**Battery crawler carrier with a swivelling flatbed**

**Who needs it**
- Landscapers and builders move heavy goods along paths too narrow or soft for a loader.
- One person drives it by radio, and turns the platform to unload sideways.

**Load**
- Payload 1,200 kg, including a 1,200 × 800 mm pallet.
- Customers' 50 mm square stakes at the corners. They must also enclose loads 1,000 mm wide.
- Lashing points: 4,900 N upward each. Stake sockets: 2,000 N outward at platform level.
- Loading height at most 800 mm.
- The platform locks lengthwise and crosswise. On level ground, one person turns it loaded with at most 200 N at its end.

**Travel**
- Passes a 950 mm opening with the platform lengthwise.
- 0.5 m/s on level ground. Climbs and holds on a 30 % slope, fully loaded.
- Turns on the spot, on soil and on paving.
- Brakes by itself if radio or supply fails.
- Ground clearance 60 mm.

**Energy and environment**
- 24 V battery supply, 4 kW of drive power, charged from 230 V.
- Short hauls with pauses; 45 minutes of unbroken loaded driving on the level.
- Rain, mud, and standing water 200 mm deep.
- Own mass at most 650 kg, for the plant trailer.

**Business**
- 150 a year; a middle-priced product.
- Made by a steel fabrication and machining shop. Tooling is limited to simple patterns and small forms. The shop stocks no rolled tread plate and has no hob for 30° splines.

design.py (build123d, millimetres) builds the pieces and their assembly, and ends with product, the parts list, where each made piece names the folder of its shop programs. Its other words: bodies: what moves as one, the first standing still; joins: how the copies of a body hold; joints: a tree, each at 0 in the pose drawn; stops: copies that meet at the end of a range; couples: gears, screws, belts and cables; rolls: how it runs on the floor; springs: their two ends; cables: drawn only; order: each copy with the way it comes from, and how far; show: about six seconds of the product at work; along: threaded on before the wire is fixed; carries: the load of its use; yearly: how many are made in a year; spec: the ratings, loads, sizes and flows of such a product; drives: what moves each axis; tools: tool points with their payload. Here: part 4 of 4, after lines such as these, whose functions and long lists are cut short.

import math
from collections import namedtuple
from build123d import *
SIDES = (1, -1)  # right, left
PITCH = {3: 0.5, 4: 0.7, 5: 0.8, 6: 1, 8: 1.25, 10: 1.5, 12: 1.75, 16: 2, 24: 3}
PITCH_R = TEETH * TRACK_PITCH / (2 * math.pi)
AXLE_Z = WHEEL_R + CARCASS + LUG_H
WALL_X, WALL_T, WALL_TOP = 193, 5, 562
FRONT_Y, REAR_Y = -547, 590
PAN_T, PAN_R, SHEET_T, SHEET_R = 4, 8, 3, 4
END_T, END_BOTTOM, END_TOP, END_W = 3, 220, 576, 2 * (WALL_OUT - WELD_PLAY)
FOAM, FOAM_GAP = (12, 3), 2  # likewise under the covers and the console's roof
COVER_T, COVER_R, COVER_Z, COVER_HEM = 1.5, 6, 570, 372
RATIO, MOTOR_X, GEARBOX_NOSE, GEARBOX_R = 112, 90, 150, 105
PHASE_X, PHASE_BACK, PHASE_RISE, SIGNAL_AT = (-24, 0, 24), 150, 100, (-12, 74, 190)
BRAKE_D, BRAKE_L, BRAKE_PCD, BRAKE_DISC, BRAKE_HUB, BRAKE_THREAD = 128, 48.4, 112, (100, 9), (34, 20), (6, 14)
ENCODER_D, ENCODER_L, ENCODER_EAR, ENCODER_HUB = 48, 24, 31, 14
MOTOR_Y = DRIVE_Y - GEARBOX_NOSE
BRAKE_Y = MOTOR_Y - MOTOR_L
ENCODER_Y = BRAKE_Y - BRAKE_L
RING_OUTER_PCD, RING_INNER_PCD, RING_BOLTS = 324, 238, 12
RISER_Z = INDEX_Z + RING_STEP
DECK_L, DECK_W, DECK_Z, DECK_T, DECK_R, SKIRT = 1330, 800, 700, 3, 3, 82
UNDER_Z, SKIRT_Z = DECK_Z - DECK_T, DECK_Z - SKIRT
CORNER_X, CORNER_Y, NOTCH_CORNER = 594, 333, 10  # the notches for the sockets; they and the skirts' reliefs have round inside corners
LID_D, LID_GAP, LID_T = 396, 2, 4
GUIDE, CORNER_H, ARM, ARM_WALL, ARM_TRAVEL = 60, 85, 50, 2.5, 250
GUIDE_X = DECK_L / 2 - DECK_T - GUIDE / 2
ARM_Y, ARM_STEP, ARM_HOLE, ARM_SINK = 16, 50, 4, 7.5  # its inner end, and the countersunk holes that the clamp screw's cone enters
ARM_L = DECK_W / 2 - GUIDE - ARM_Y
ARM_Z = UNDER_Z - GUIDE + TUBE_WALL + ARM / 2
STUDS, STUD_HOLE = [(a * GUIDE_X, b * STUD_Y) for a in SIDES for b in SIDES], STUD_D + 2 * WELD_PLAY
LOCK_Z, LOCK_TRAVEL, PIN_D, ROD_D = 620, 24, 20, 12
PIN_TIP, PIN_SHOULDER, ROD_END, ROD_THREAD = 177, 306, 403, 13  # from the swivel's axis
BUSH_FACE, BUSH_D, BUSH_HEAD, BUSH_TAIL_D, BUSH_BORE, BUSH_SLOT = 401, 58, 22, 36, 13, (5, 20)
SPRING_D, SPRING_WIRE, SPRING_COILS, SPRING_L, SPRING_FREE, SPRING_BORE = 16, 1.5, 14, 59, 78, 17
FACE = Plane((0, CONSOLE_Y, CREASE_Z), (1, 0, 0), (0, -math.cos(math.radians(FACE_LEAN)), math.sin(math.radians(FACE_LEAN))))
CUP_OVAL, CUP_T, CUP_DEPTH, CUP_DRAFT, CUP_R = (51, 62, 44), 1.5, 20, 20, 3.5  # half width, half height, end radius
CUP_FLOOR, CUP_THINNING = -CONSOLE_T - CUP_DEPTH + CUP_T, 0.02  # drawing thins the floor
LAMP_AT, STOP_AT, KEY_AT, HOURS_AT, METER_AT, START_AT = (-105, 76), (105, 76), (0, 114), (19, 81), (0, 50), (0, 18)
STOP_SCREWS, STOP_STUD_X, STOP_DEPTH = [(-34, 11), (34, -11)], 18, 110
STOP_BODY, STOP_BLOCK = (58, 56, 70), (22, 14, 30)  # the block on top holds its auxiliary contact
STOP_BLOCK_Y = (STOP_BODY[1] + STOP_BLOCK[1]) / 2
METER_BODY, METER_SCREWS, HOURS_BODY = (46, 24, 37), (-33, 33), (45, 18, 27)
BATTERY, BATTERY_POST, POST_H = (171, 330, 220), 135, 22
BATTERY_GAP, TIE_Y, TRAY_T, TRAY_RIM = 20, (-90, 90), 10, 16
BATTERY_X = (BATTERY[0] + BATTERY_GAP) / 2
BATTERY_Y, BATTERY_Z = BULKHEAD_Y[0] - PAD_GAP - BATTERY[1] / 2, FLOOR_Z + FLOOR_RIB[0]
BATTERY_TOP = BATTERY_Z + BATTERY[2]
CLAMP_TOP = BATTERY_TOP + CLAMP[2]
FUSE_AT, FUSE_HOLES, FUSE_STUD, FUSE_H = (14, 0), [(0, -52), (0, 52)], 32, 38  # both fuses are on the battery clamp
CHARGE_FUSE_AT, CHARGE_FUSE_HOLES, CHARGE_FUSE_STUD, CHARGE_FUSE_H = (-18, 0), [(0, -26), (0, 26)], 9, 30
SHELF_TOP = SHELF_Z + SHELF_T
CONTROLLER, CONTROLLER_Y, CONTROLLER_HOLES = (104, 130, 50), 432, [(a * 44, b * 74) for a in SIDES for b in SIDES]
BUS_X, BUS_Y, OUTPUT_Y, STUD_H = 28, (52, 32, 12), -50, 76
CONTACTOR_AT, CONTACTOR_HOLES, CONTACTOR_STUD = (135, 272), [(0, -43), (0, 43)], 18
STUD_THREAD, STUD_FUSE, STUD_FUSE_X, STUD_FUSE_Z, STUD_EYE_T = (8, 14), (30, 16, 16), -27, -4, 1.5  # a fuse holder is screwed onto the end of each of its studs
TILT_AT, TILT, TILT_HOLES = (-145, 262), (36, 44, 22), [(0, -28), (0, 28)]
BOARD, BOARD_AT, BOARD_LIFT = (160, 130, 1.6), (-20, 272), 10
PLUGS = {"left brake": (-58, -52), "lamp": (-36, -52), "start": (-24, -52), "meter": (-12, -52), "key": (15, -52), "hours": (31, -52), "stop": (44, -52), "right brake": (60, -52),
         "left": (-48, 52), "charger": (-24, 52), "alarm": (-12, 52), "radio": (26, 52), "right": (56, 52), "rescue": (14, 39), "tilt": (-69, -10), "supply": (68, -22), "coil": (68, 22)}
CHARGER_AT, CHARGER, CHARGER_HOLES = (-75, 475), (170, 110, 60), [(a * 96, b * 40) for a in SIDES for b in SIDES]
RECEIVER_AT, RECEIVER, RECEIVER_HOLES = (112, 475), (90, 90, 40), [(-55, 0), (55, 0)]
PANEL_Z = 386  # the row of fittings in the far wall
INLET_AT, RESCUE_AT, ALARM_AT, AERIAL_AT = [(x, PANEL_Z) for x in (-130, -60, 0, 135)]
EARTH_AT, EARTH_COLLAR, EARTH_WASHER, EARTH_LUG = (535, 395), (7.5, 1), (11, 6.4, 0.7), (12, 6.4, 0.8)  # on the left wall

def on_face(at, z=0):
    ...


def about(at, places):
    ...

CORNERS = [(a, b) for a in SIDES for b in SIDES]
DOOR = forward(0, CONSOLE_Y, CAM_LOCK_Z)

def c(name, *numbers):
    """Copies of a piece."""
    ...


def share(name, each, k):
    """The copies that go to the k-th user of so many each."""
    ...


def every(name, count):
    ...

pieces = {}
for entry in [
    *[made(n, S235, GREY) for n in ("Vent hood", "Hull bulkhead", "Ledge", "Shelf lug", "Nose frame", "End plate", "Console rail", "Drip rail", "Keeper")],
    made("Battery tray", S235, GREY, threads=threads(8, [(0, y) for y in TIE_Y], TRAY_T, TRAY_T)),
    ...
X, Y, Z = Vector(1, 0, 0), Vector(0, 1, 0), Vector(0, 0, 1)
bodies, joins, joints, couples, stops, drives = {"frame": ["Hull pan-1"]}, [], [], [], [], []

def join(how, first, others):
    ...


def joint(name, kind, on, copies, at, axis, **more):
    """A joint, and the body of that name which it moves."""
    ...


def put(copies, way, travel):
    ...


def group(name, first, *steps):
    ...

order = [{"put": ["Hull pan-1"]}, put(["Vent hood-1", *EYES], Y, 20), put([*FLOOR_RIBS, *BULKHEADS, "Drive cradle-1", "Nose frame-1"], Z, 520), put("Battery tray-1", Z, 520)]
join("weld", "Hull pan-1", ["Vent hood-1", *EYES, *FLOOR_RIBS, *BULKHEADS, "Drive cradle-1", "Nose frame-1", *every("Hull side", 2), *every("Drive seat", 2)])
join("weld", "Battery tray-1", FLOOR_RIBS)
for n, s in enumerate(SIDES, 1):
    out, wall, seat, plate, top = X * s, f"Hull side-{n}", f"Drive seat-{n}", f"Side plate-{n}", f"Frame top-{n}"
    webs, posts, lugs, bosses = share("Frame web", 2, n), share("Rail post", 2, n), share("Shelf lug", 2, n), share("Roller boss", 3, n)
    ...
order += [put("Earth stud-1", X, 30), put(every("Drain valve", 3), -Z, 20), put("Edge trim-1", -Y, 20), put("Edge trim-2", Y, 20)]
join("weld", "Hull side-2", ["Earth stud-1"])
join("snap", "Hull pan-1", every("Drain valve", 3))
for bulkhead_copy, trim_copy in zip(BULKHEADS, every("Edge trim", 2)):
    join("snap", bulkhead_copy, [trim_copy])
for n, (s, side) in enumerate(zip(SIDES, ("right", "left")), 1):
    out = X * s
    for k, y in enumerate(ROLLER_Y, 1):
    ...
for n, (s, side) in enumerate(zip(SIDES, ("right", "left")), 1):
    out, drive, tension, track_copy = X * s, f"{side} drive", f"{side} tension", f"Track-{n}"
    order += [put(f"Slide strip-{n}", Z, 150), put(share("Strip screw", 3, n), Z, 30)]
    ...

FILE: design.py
# Electrics, bridge and console
# The devices in console and far wall are bought splash-proof, each with its own panel gasket; these aren't drawn
NORMAL, FAR_FITTINGS = FACE.z_dir, ("Mains inlet", "Rescue socket", "Motion alarm", "Aerial")
for n in (1, 2):
    join("glue", f"Hull side-{n}", [f"Battery pad-{2 * n - 1}"])
    join("glue", "Hull bulkhead-1", [f"Battery pad-{2 * n}"])
join("weld", "End plate-1", [*every("Console rail", 2), "Drip rail-1", "Keeper-1"])
join("glue", "Nose frame-1", ["Nose seal-1", "Cover seal-1"])
join("glue", "Drip rail-1", ["Console seal-1"])
join("glue", "Console face-1", ["Load sign-1"])
join("weld", "Console face-1", [*every("Console cheek", 2), "Lamp cup-1", "Stop cup-1"])  # TIG, from behind
join("glue", "Lamp-1", ["Lamp lens-1"])  # sealed by its maker
joint("stop button", "slide", "frame", ["Stop button-1"], on_face(STOP_AT).position, -NORMAL, range=[0, 6], holds_by=["Stop button-1", "Stop switch-1"])
# The start button springs back by a spring inside it
joint("start button", "slide", "frame", ["Start button cap-1"], on_face(START_AT).position, -NORMAL, range=[0, 2], holds_by=["Start button cap-1", "Start button-1"])
joint("key switch", "hinge", "frame", ["Key switch plug-1"], on_face(KEY_AT).position, -NORMAL, range=[-90, 90], holds_by=["Key switch plug-1", "Key switch-1"])  # tow, off, drive
joint("cam lock", "hinge", "frame", ["Cam lock plug-1", "Cam lock cam-1", "Cam screw-1"], DOOR.position, Y, range=[0, 90], holds_by=["Cam lock plug-1", "Cam lock barrel-1"])
order += [
    put("Earth washer-1", X, 30), put("Earth lug-1", X, 30), put("Earth nut-1", X, 30),
    put(["Charger-1", "Radio receiver-1"], -Y, 40), put(every("Wall screw", 6), Y, 30), put(every("Wall nut", 6), -Y, 30),
    put([f"{name}-1" for name in FAR_FITTINGS], Y, 60), {"put": [f"{name} nut-1" for name in FAR_FITTINGS], "path": [[0, -75, 0], [0, 0, 230]]},
    put("Bridge-1", Z, 40), put(every("Bridge screw", 8), Z, 40),
    group("shelf", "Shelf-1", put([*every("Motor controller", 2), "Contactor-1", "Tilt sensor-1", *every("Board spacer", 6)], Z, 30), put(every("Unit screw", 12), Z, 30),
          put(every("Stud fuse", 2), Z, 30), put(every("Terminal screw", 2), Z, 30), put("Interface board-1", Z, 30), put(every("Board screw", 6), Z, 30)),
    put("@shelf", Z, 230), put(every("Shelf screw", 4), Z, 30),
    put("Battery pad-1", -X, 20), put("Battery pad-3", X, 20), put(c("Battery pad", 2, 4), -Y, 20),
    *[{"put": [f"Battery-{n}"], "path": [[0, 0, TRAY_T + 2], [-14 * s, -10, 0], [0, 0, 160], [0, -470, 0]]} for n, s in enumerate(SIDES, 1)], put(every("Tie rod", 2), Z, 260),
    group("battery clamp", "Battery clamp-1", put(["Main fuse-1", "Charge fuse-1"], Z, 30), put(every("Fuse screw", 4), Z, 30)),
    {"put": ["@battery clamp"], "path": [[0, 0, 30], [0, -30, 0], [0, 0, 230]]}, put(every("Tie nut", 2), Z, 40), put("Nose seal-1", -Y, 20), put("Cover seal-1", Z, 20),
    group("end plate", "End plate-1", put([*every("Console rail", 2), "Keeper-1"], -Y, 30), put("Drip rail-1", -Y, 30), put("Console seal-1", Z, 20)),
    put("@end plate", -Y, 200), put(every("End screw", 6), -Y, 30),
    group("console", "Console face-1", put(["Lamp cup-1", "Stop cup-1"], -NORMAL, 60), put("Console cheek-1", X, 20), put("Console cheek-2", -X, 20),
          put(["Lamp-1", "Lamp lens-1"], NORMAL, 70), put(["Key switch-1", "Key switch plug-1"], NORMAL, 60), put(["Start button-1", "Start button cap-1"], NORMAL, 50),
          put(["Battery meter-1", "Battery meter window-1"], NORMAL, 50), put("Hour meter-1", NORMAL, 40), put(every("Meter screw", 2), NORMAL, 20),
          put(["Lamp nut-1", "Key switch nut-1", "Start button nut-1", "Hour meter clip-1", *every("Meter nut", 2), "Stop switch-1"], -NORMAL, 60), put("Stop button-1", NORMAL, 60), put(every("Stop screw", 2), NORMAL, 40),
          put(["Cam lock barrel-1", "Cam lock plug-1"], -Y, 40), put("Cam lock nut-1", Y, 40), put("Load sign-1", -Y, 20)),
    put("@console", -Y, 120), *[put(share("Console screw", 2, n), X * s, 15) for n, s in enumerate(SIDES, 1)],
    *[{"put": [copy], "path": [[0, 20, 0], [0, 0, 30], [0, 105, 0], [0, 0, 260]]} for copy in ("Cam lock cam-1", "Cam screw-1")]]

# Turntable and deck; the deck is stitch-welded upside down
BEAMS, GUIDES, RIBS, LOOPS = every("Deck beam", 2), every("Arm guide", 4), every("Deck rib", 4), every("Lashing loop", 12)
LID_LUGS, LID_RIBS, CLAMP_BOSSES = every("Lid lug", 4), every("Lid rib", 4), every("Clamp boss", 4)

join("weld", "Deck plate-1", [*BEAMS, *GUIDES, *RIBS, *LOOPS, "Lock guide-1", "Lock bracket-1"])
for k, beam_copy in enumerate(BEAMS):
    join("weld", beam_copy, [*GUIDES[k::2], *RIBS, *LID_RIBS, "Hub plate-1", *LID_LUGS[k::2]])
    join("weld", GUIDES[2 * k], [GUIDES[2 * k + 1]])
for k, guide_copy in enumerate(GUIDES):
    join("weld", guide_copy, [LOOPS[8 + k], CLAMP_BOSSES[k]])
for k, rib_copy in enumerate(RIBS):
    join("weld", rib_copy, [LOOPS[k], LOOPS[7 - k]])
join("weld", "Deck beam-2", ["Lock guide-1"])
join("weld", "Hub plate-1", LID_RIBS)
join("press", "Index ring-1", every("Index dowel", 2))
join("press", "Riser-1", every("Deck dowel", 2))
join("glue", "Bridge-1", ["Ring seal-1"])
join("weld", "Lock bracket-1", ["Lock bush-1"])
join("press", "Lock pin-1", ["Cross pin-1"])
joint("deck", "hinge", "frame", ["Deck plate-1", "Slewing inner ring-1", "Riser-1", "Hub plate-1", "Lid-1", "Lock guide-1", "Lock bracket-1", "Lock bush-1", "Lock spring-1",
                                 *BEAMS, *GUIDES, *RIBS, *LOOPS, *LID_LUGS, *LID_RIBS, *CLAMP_BOSSES, *every("Deck dowel", 2), *every("Deck bolt", RING_BOLTS), *every("Lid screw", 4)], (0, 0, RISER_Z), Z,
      after={"lock.slide": 22}, holds_by=["Lock pin-1", "Index ring-1"])
joint("lock", "turn-slide", "deck", ["Lock pin-1", "Cross pin-1", "Lock knob-1"], (0, -BUSH_FACE, LOCK_Z), -Y, range={"slide": [0, LOCK_TRAVEL], "turn": [0, 90]}, after={"lock.slide": 22})
stops += [{"joint": "lock.slide", "at": 0, "between": ["Cross pin-1", "Lock bush-1"]}, {"joint": "lock.slide", "at": LOCK_TRAVEL, "between": ["Lock pin-1", "Lock bush-1"]}]
order += [
    group("index ring", "Index ring-1", put(every("Index dowel", 2), Z, 40)), group("riser", "Riser-1", put(every("Deck dowel", 2), Z, 40)),
    put(["Slewing outer ring-1", "Slewing inner ring-1"], Z, 40), put("Ring seal-1", Z, 60), put("@index ring", Z, 40), put(every("Ring bolt", RING_BOLTS), Z, 90), put("@riser", Z, 30),
    group("lock mount", "Lock bracket-1", put("Lock bush-1", -Y, 70)),
    group("deck", "Deck plate-1", put(GUIDES[::2], -Z, 100), put(GUIDES[1::2], -Z, 100), put(BEAMS, -Z, 100), put(RIBS, -Z, 100), put(LOOPS, -Z, 60), put([*LID_LUGS, *CLAMP_BOSSES], Z, 30),
          put(["Lock guide-1", "@lock mount"], -Z, 120), put(LID_RIBS, -Z, 100), put("Hub plate-1", -Z, 70),
          {"put": ["Lock spring-1"], "path": [[0, 75, 0], [0, 0, -60]]}, {"put": ["Lock pin-1"], "path": [[0, 240, 0], [0, 0, -60]]},
          {"put": ["Cross pin-1"], "path": [[50, 0, 0], [0, 0, -60]]}, put("Lock knob-1", -Y, 30)),
    put("@deck", Z, 150), put(every("Deck bolt", RING_BOLTS), Z, 80), put("Lid-1", Z, 20), put(every("Lid screw", 4), Z, 20)]

# Corner arms: the clamp screw's cone centres the arm by one of its countersinks and presses it onto the guide's floor
RELEASED, UNSCREWED = 3 * 360, 13 * 360
for n, (a, b) in enumerate(CORNERS, 1):
    arm, clamp, socket, floor, tail, stop_screw = (f"{name}-{n}" for name in ("Corner arm", "Clamp screw", "Corner socket", "Socket floor", "Arm plug", "Arm stop screw"))
    join("weld", arm, [socket, tail])
    join("weld", socket, [floor])
    joint(f"clamp {n}", "screw", "deck", [clamp], (*STUDS[n - 1], DECK_Z), Z, pitch=PITCH[8], range=[0, UNSCREWED], comes_out=True, holds_by=[clamp, arm])
    joint(f"arm {n}", "slide", "deck", [arm, socket, floor, tail, stop_screw], (a * GUIDE_X, b * CORNER_Y, ARM_Z), Y * b, range=[CORNER_Y - ARM_Y - ARM_L, ARM_TRAVEL],
          after={f"clamp {n}": RELEASED}, holds_by=[clamp, arm])
    stops.append({"joint": f"arm {n}", "at": ARM_TRAVEL, "between": [stop_screw, GUIDES[n - 1]]})
    order += [group(arm, arm, put(socket, Y * b, 20), put(floor, -Z, 20), put(tail, -Y * b, 20)), put(f"@{arm}", Y * b, 420), put(stop_screw, -Z, 30), put(clamp, Z, 20)]

# The covers go on last, and come off with deck and console in place
order += [{"put": ["Cover-1"], "path": [[0, 0, END_TOP - COVER_Z + 1], [0, -660, 0]]}, {"put": ["Far cover-1"], "path": [[0, 0, FOAM_GAP], [0, 630, 0]]},
          *[put(share("Cover screw", 4, n), X * s, 20) for n, s in enumerate(SIDES, 1)]]


def cable(d, colour, *corners):
    """A cable in the hull along straights, rounded at each corner to more than three diameters."""
    points = [Vector(p) for p in corners]
    ways = [(b - a).normalized() for a, b in zip(points, points[1:])]
    through = [(points[0], ways[0])]
    for p, before, after in zip(points[1:], ways, ways[1:]):
        reach = max(3.3 * d * math.tan(math.radians(before.get_angle(after)) / 2), d)
        through += [(p - before * reach, before), (p + after * reach, after)]
    through.append((points[-1], ways[-1]))
    return {"d": d, "finish": f"{colour} rubber", "through": [["frame", list(p), list(way)] for p, way in through]}


def plug(name, rise, shift=0):
    """Up out of a plug on the interface board."""
    x, y = about(BOARD_AT, [PLUGS[name]])[0]
    return [(x, y + shift, SHELF_TOP + BOARD_LIFT + BOARD[2]), (x, y + shift, rise)]


def behind(at, depth, lead=45):
    """Into the back of a console device."""
    return [on_face(at, -depth - lead).position, on_face(at, -depth).position]


def slack(x, z, step):
    """A service loop over the batteries, forward, so that console and end plate can be laid aside with their leads on."""
    return [(x, -400, z), (x, -400, z + step), (x, -250, z + step), (x, -250, z + 2 * step), (x, -390, z + 2 * step)]


def console_lead(name, at, depth):
    start = plug(name, 440)
    return cable(4, "grey", *start, *slack(start[0][0], 440, 30), *behind(at, depth))


def far_lead(name, rise, x, at, depth):
    """From the board, between the controllers, into the back of a fitting in the far wall."""
    return cable(4, "grey", *plug(name, rise), (x, 360, rise), (x, 480, rise), (x, 522, PANEL_Z), *[(at[0], 528, PANEL_Z)] * (at[0] != x), (at[0], REAR_Y - depth, PANEL_Z))


# Rails
#   Traction, 24 V, 200 A, 320 A for a minute: two batteries in series -> 250 A main fuse -> stop switch -> contactor -> both controllers, in 50 mm2.
#     Downhill the creep speed keeps the charging current under 15 A from 10 degrees; just below that, full speed gives about 25. At 28.8 V the controllers brake in the windings instead.
#   Control, 24 V, 3.8 A: the contactor's input stud -> 7.5 A stud fuse -> 1 mm2 -> 5 A fuse F1 on the interface board -> key switch -> receiver, tilt sensor, meter and
#     the controllers' logic; and from F1 -> two run relays -> both brakes (1.25 A each), the contactor's coil, the lamp and the hour meter.
#   Precharge, 24 V, 1.1 A: from behind the run relays -> 22 ohms on the board -> 1 mm2 -> 7.5 A stud fuse -> the contactor's output stud.
#   Rescue, 24 V, 3 A: rescue socket -> 5 A fuse F2 -> key switch and tow relay. It can't reach the run relays' rail.
#   Charging, 28.8 V, 10 A: 230 V inlet -> charger -> 15 A charge fuse -> main fuse and battery minus, in 2.5 mm2.
#     The inlet's earth goes to the charger, and by a lead of its own to the earth stud, which is welded to the hull and masked from the coat.
# Each motor (100 A, 160 A peak) is on its controller's U, V and W by three 25 mm2 leads; its Hall sensors and thermistor have one lead to the controller, and its encoder another.
# Each controller gets logic supply, enable and CAN from the board, and switches the low side of its brake; the right one also that of the contactor's coil, once the precharge is done.
# The safety chain runs through the stop switch's auxiliary contact, the receiver's stop relay, the charger's interlock and the key. It feeds the enables and holds the two
# force-guided run relays, which the start button picks up only if both, and the contactor, have dropped. When it opens, the controllers ramp down; 0.5 to 1.4 s later the
# relays drop the brakes and the contactor, whatever the controllers do and whatever the motors feed back. The stop switch also cuts off the batteries at once.
# For towing the key is turned the other way, and the same chain feeds the tow relay in place of the enables. It opens both brakes only while a button on the handset is held,
# from outside the machine's path. If the batteries are flat, the rescue socket takes their place.
# The receiver sounds the motion alarm while a stick is moved or that button is held.
# Power cables end in lugs under insulating boots, the other leads in keyed plugs, and all are tied in looms; lugs, boots, plugs and ties aren't drawn
LUG_Z, FUSE_TOP, POST_TOP, STUD_TOP = SHELF_TOP + STUD_H - 8, CLAMP_TOP + FUSE_H, BATTERY_TOP + POST_H, SHELF_TOP + STUD_H
NEAR_POST, FAR_POST = BATTERY_Y - BATTERY_POST, BATTERY_Y + BATTERY_POST
BUS, WALL_RUN = [CONTROLLER_Y + y for y in BUS_Y], 172
PLUS, MINUS = [[s * MOTOR_X + pole * BUS_X for s in SIDES] for pole in SIDES]
FUSE_IN, FUSE_OUT = [(FUSE_AT[0], BATTERY_Y + s * FUSE_STUD) for s in SIDES]
CHARGE_OUT, CHARGE_IN = [(CHARGE_FUSE_AT[0], BATTERY_Y + s * CHARGE_FUSE_STUD) for s in SIDES]
LINE_X, LINE_IN, LINE_OUT = CONTACTOR_AT[0], CONTACTOR_AT[1] - CONTACTOR_STUD, CONTACTOR_AT[1] + CONTACTOR_STUD
CASE_FRONT, CHARGER_FACE, RECEIVER_FACE = CONTROLLER_Y - CONTROLLER[1] / 2, REAR_Y - PAN_T - CHARGER[2], REAR_Y - PAN_T - RECEIVER[2]
STOP_IN, STOP_OUT, STOP_CONTACT = about(STOP_AT, [(-STOP_STUD_X, 0), (STOP_STUD_X, 0), (0, STOP_BLOCK_Y)])
STUD_FUSE_END, STUD_FUSE_MIDDLE = LINE_X + STUD_FUSE_X - STUD_FUSE[0] / 2, STUD_TOP + STUD_FUSE_Z
SIGNAL_Z = (400, 455)  # the right motor's signal leads pass under the stud fuses, the left one's over the board
cables = [
    cable(12, "black", (10 - BATTERY_X, FAR_POST, POST_TOP - 9), (BATTERY_X - 10, FAR_POST, POST_TOP - 9)),
    cable(12, "red", (BATTERY_X, NEAR_POST, POST_TOP), (BATTERY_X, NEAR_POST, 410), (BATTERY_X, FUSE_IN[1], 410), (*FUSE_IN, 410), (*FUSE_IN, FUSE_TOP)),
    cable(12, "red", (FUSE_OUT[0] + 7, FUSE_OUT[1], FUSE_TOP - 7), (65, FUSE_OUT[1], 372), *slack(65, 372, 82), *behind(STOP_IN, STOP_DEPTH)),
    cable(12, "red", (LINE_X, LINE_IN - 7, LUG_Z), (LINE_X, 80, LUG_Z), (BATTERY_X, 25, LUG_Z), (BATTERY_X, -130, LUG_Z), (LINE_X, -220, 375), *slack(LINE_X, 375, 82), *behind(STOP_OUT, STOP_DEPTH)),
    cable(12, "red", (LINE_X, LINE_OUT + 7, LUG_Z), (LINE_X, 330, LUG_Z), (WALL_RUN, 380, LUG_Z), (WALL_RUN, BUS[0], LUG_Z), (PLUS[0] + 7, BUS[0], LUG_Z)),
    cable(12, "black", (-BATTERY_X, NEAR_POST, POST_TOP), (-BATTERY_X, NEAR_POST, LUG_Z), (-BATTERY_X, 25, LUG_Z), (-WALL_RUN, 130, LUG_Z), (-WALL_RUN, BUS[0], LUG_Z), (MINUS[1] - 7, BUS[0], LUG_Z)),
    *[cable(9, colour, (xs[0], y, STUD_TOP), (xs[0], y, 490), (xs[1], y, 490), (xs[1], y, STUD_TOP)) for colour, xs, y in (("red", PLUS, BUS[1]), ("black", MINUS, BUS[2]))],
    *[cable(9, "orange", (x, CONTROLLER_Y + OUTPUT_Y, STUD_TOP), (x, CONTROLLER_Y + OUTPUT_Y, 490), (x, MOTOR_Y - PHASE_BACK, 490), (x, MOTOR_Y - PHASE_BACK, AXLE_Z + PHASE_RISE))
      for x in [s * MOTOR_X + step for s in SIDES for step in PHASE_X]],
    *[cable(5, "grey", (s * MOTOR_X + x, y, AXLE_Z + z), *[(s * MOTOR_X + x, *p) for p in ((y, run), *[(345, run), (345, 400)] * (run > 400), (CASE_FRONT, 400))])
      for s, run in zip(SIDES, SIGNAL_Z) for x, y, z in ((SIGNAL_AT[0], MOTOR_Y - SIGNAL_AT[2], SIGNAL_AT[1]), (12, ENCODER_Y - ENCODER_L / 2, ENCODER_D / 2 + 8))],
    *[cable(5, "grey", *plug(name, 410), (plug(name, 0)[0][0], 150, 410), *[(s * MOTOR_X - 20, BRAKE_Y - 28, z) for z in (410, AXLE_Z + BRAKE_D / 2 + 6)])
      for s, name in zip(SIDES, ("right brake", "left brake"))],
    console_lead("lamp", LAMP_AT, 35 - CUP_FLOOR), console_lead("start", START_AT, 30), console_lead("meter", METER_AT, METER_BODY[2]),
    console_lead("key", KEY_AT, 45), console_lead("hours", HOURS_AT, HOURS_BODY[2]), console_lead("stop", STOP_CONTACT, STOP_BODY[2] + CUP_T - CUP_FLOOR),
    *[cable(5, "grey", *plug(name, 408), (x, 348, 408), (x, CASE_FRONT, 408)) for name, x in (("left", -60), ("right", 55))],
    cable(4, "grey", *plug("coil", 408), (LINE_X - 25, BOARD_AT[1] + PLUGS["coil"][1], 408)),
    cable(4, "grey", *plug("tilt", 420), (*TILT_AT, 420), (*TILT_AT, SHELF_TOP + TILT[2])),
    *[cable(3, "red", *plug("supply", STUD_FUSE_MIDDLE, shift), *[(STUD_FUSE_END - lead, y, STUD_FUSE_MIDDLE) for lead in (15, 0)]) for shift, y in ((-4, LINE_IN), (4, LINE_OUT))],
    cable(3, "black", *plug("supply", 448), (30, 340, 448), (30, 380, LUG_Z), (30, BUS[0], LUG_Z), (MINUS[0] - 7, BUS[0], LUG_Z)),
    cable(5, "grey", *plug("radio", 470), (6, 495, 470), (90, 520, 470), (90, RECEIVER_FACE, 470)),
    cable(4, "grey", *plug("charger", 465), (-25, 400, 465), (-25, CHARGER_FACE, 465)),
    far_lead("alarm", 430, 0, ALARM_AT, 45), far_lead("rescue", 438, -15, RESCUE_AT, 30),
    cable(4, "red", (*FUSE_OUT, FUSE_TOP), (*FUSE_OUT, 395), (*CHARGE_IN, 395), (*CHARGE_IN, CLAMP_TOP + CHARGE_FUSE_H)),
    cable(4, "red", (*CHARGE_OUT, CLAMP_TOP + CHARGE_FUSE_H), (*CHARGE_OUT, 400), (-20, -150, 400), (-20, 100, 510), (-20, CHARGER_FACE, 510)),
    cable(4, "black", (MINUS[0] - 7, BUS[1], LUG_Z), (22, BUS[1], 455), (-5, 500, 455), (-5, CHARGER_FACE, 455)),
    cable(7, "black", (INLET_AT[0], REAR_Y - 30, PANEL_Z), (INLET_AT[0], 535, PANEL_Z), (INLET_AT[0], 535, CHARGER_AT[1] - CHARGER[1] / 2)),
    cable(3, "green", (INLET_AT[0] - 8, REAR_Y - 30, PANEL_Z), (INLET_AT[0] - 8, 545, PANEL_Z), (-163, 545, EARTH_AT[1]), (-163, 572, EARTH_AT[1]),
          (4 - WALL_X, 572, EARTH_AT[1]), (4 - WALL_X, EARTH_AT[0] + EARTH_LUG[0] + 6, EARTH_AT[1])),
    cable(3, "black", (AERIAL_AT[0], REAR_Y - 15, PANEL_Z), (AERIAL_AT[0], 558, PANEL_Z), (AERIAL_AT[0], 558, RECEIVER_AT[1] - RECEIVER[1] / 2)),
]

PAYLOAD = 1200  # kg
RUN = 900
TURN = round(math.degrees(RUN / PITCH_R))

product = {
    "name": "Crawler carrier with swivelling flatbed",
    "yearly": 150,
    "pieces": pieces,
    "bodies": bodies,
    "joins": joins,
    "joints": joints,
    "stops": stops,
    "couples": couples,
    "drives": drives,
    "rolls": {"along": [0, -1, 0], "wheels": []},
    "springs": [{"copy": "Lock spring-1", "from": ["deck", [0, -PIN_SHOULDER - SPRING_L, LOCK_Z]], "to": ["lock", [0, -PIN_SHOULDER, LOCK_Z]]}],
    "cables": cables,
    "order": order,
    "tools": [{"on": "Lid-1", "at": [0, 0, UNDER_Z + LID_T], "payload_kg": PAYLOAD}],
    "carries": [{"on": ["Deck plate-1", "Lid-1"], "newtons": round(PAYLOAD * 9.81)}],
    "show": [
        {"move": {"roll": RUN, "right drive": TURN, "left drive": TURN}, "seconds": 2},
        {"move": {"lock.slide": 22}, "seconds": 0.4},
        {"move": {"deck": 90}, "seconds": 1.5},
        {"move": {"lock.slide": 0, **{f"clamp {n}": RELEASED for n in (1, 2, 3, 4)}}, "seconds": 0.4},
        {"move": {f"arm {n}": 4 * ARM_STEP for n in (1, 2, 3, 4)}, "seconds": 0.8},
        {"move": {f"clamp {n}": 0 for n in (1, 2, 3, 4)}, "seconds": 0.3},
        {"move": {"roll": 0, "right drive": 0, "left drive": 0}, "seconds": 2},
    ],
    "spec": {"size": [DECK_L, None, None], "grams": 500000, "volts": 24, "watts": 4000,
             "loads": [{"on": "Lid-1", "newtons": round(PAYLOAD * 9.81), "way": [0, 0, -1]}, {"on": "Lashing loop-4", "newtons": 4900, "way": [0, 0, 1]}, {"on": "Corner socket-1", "newtons": 2000, "way": [0, 1, 0]}]},
}
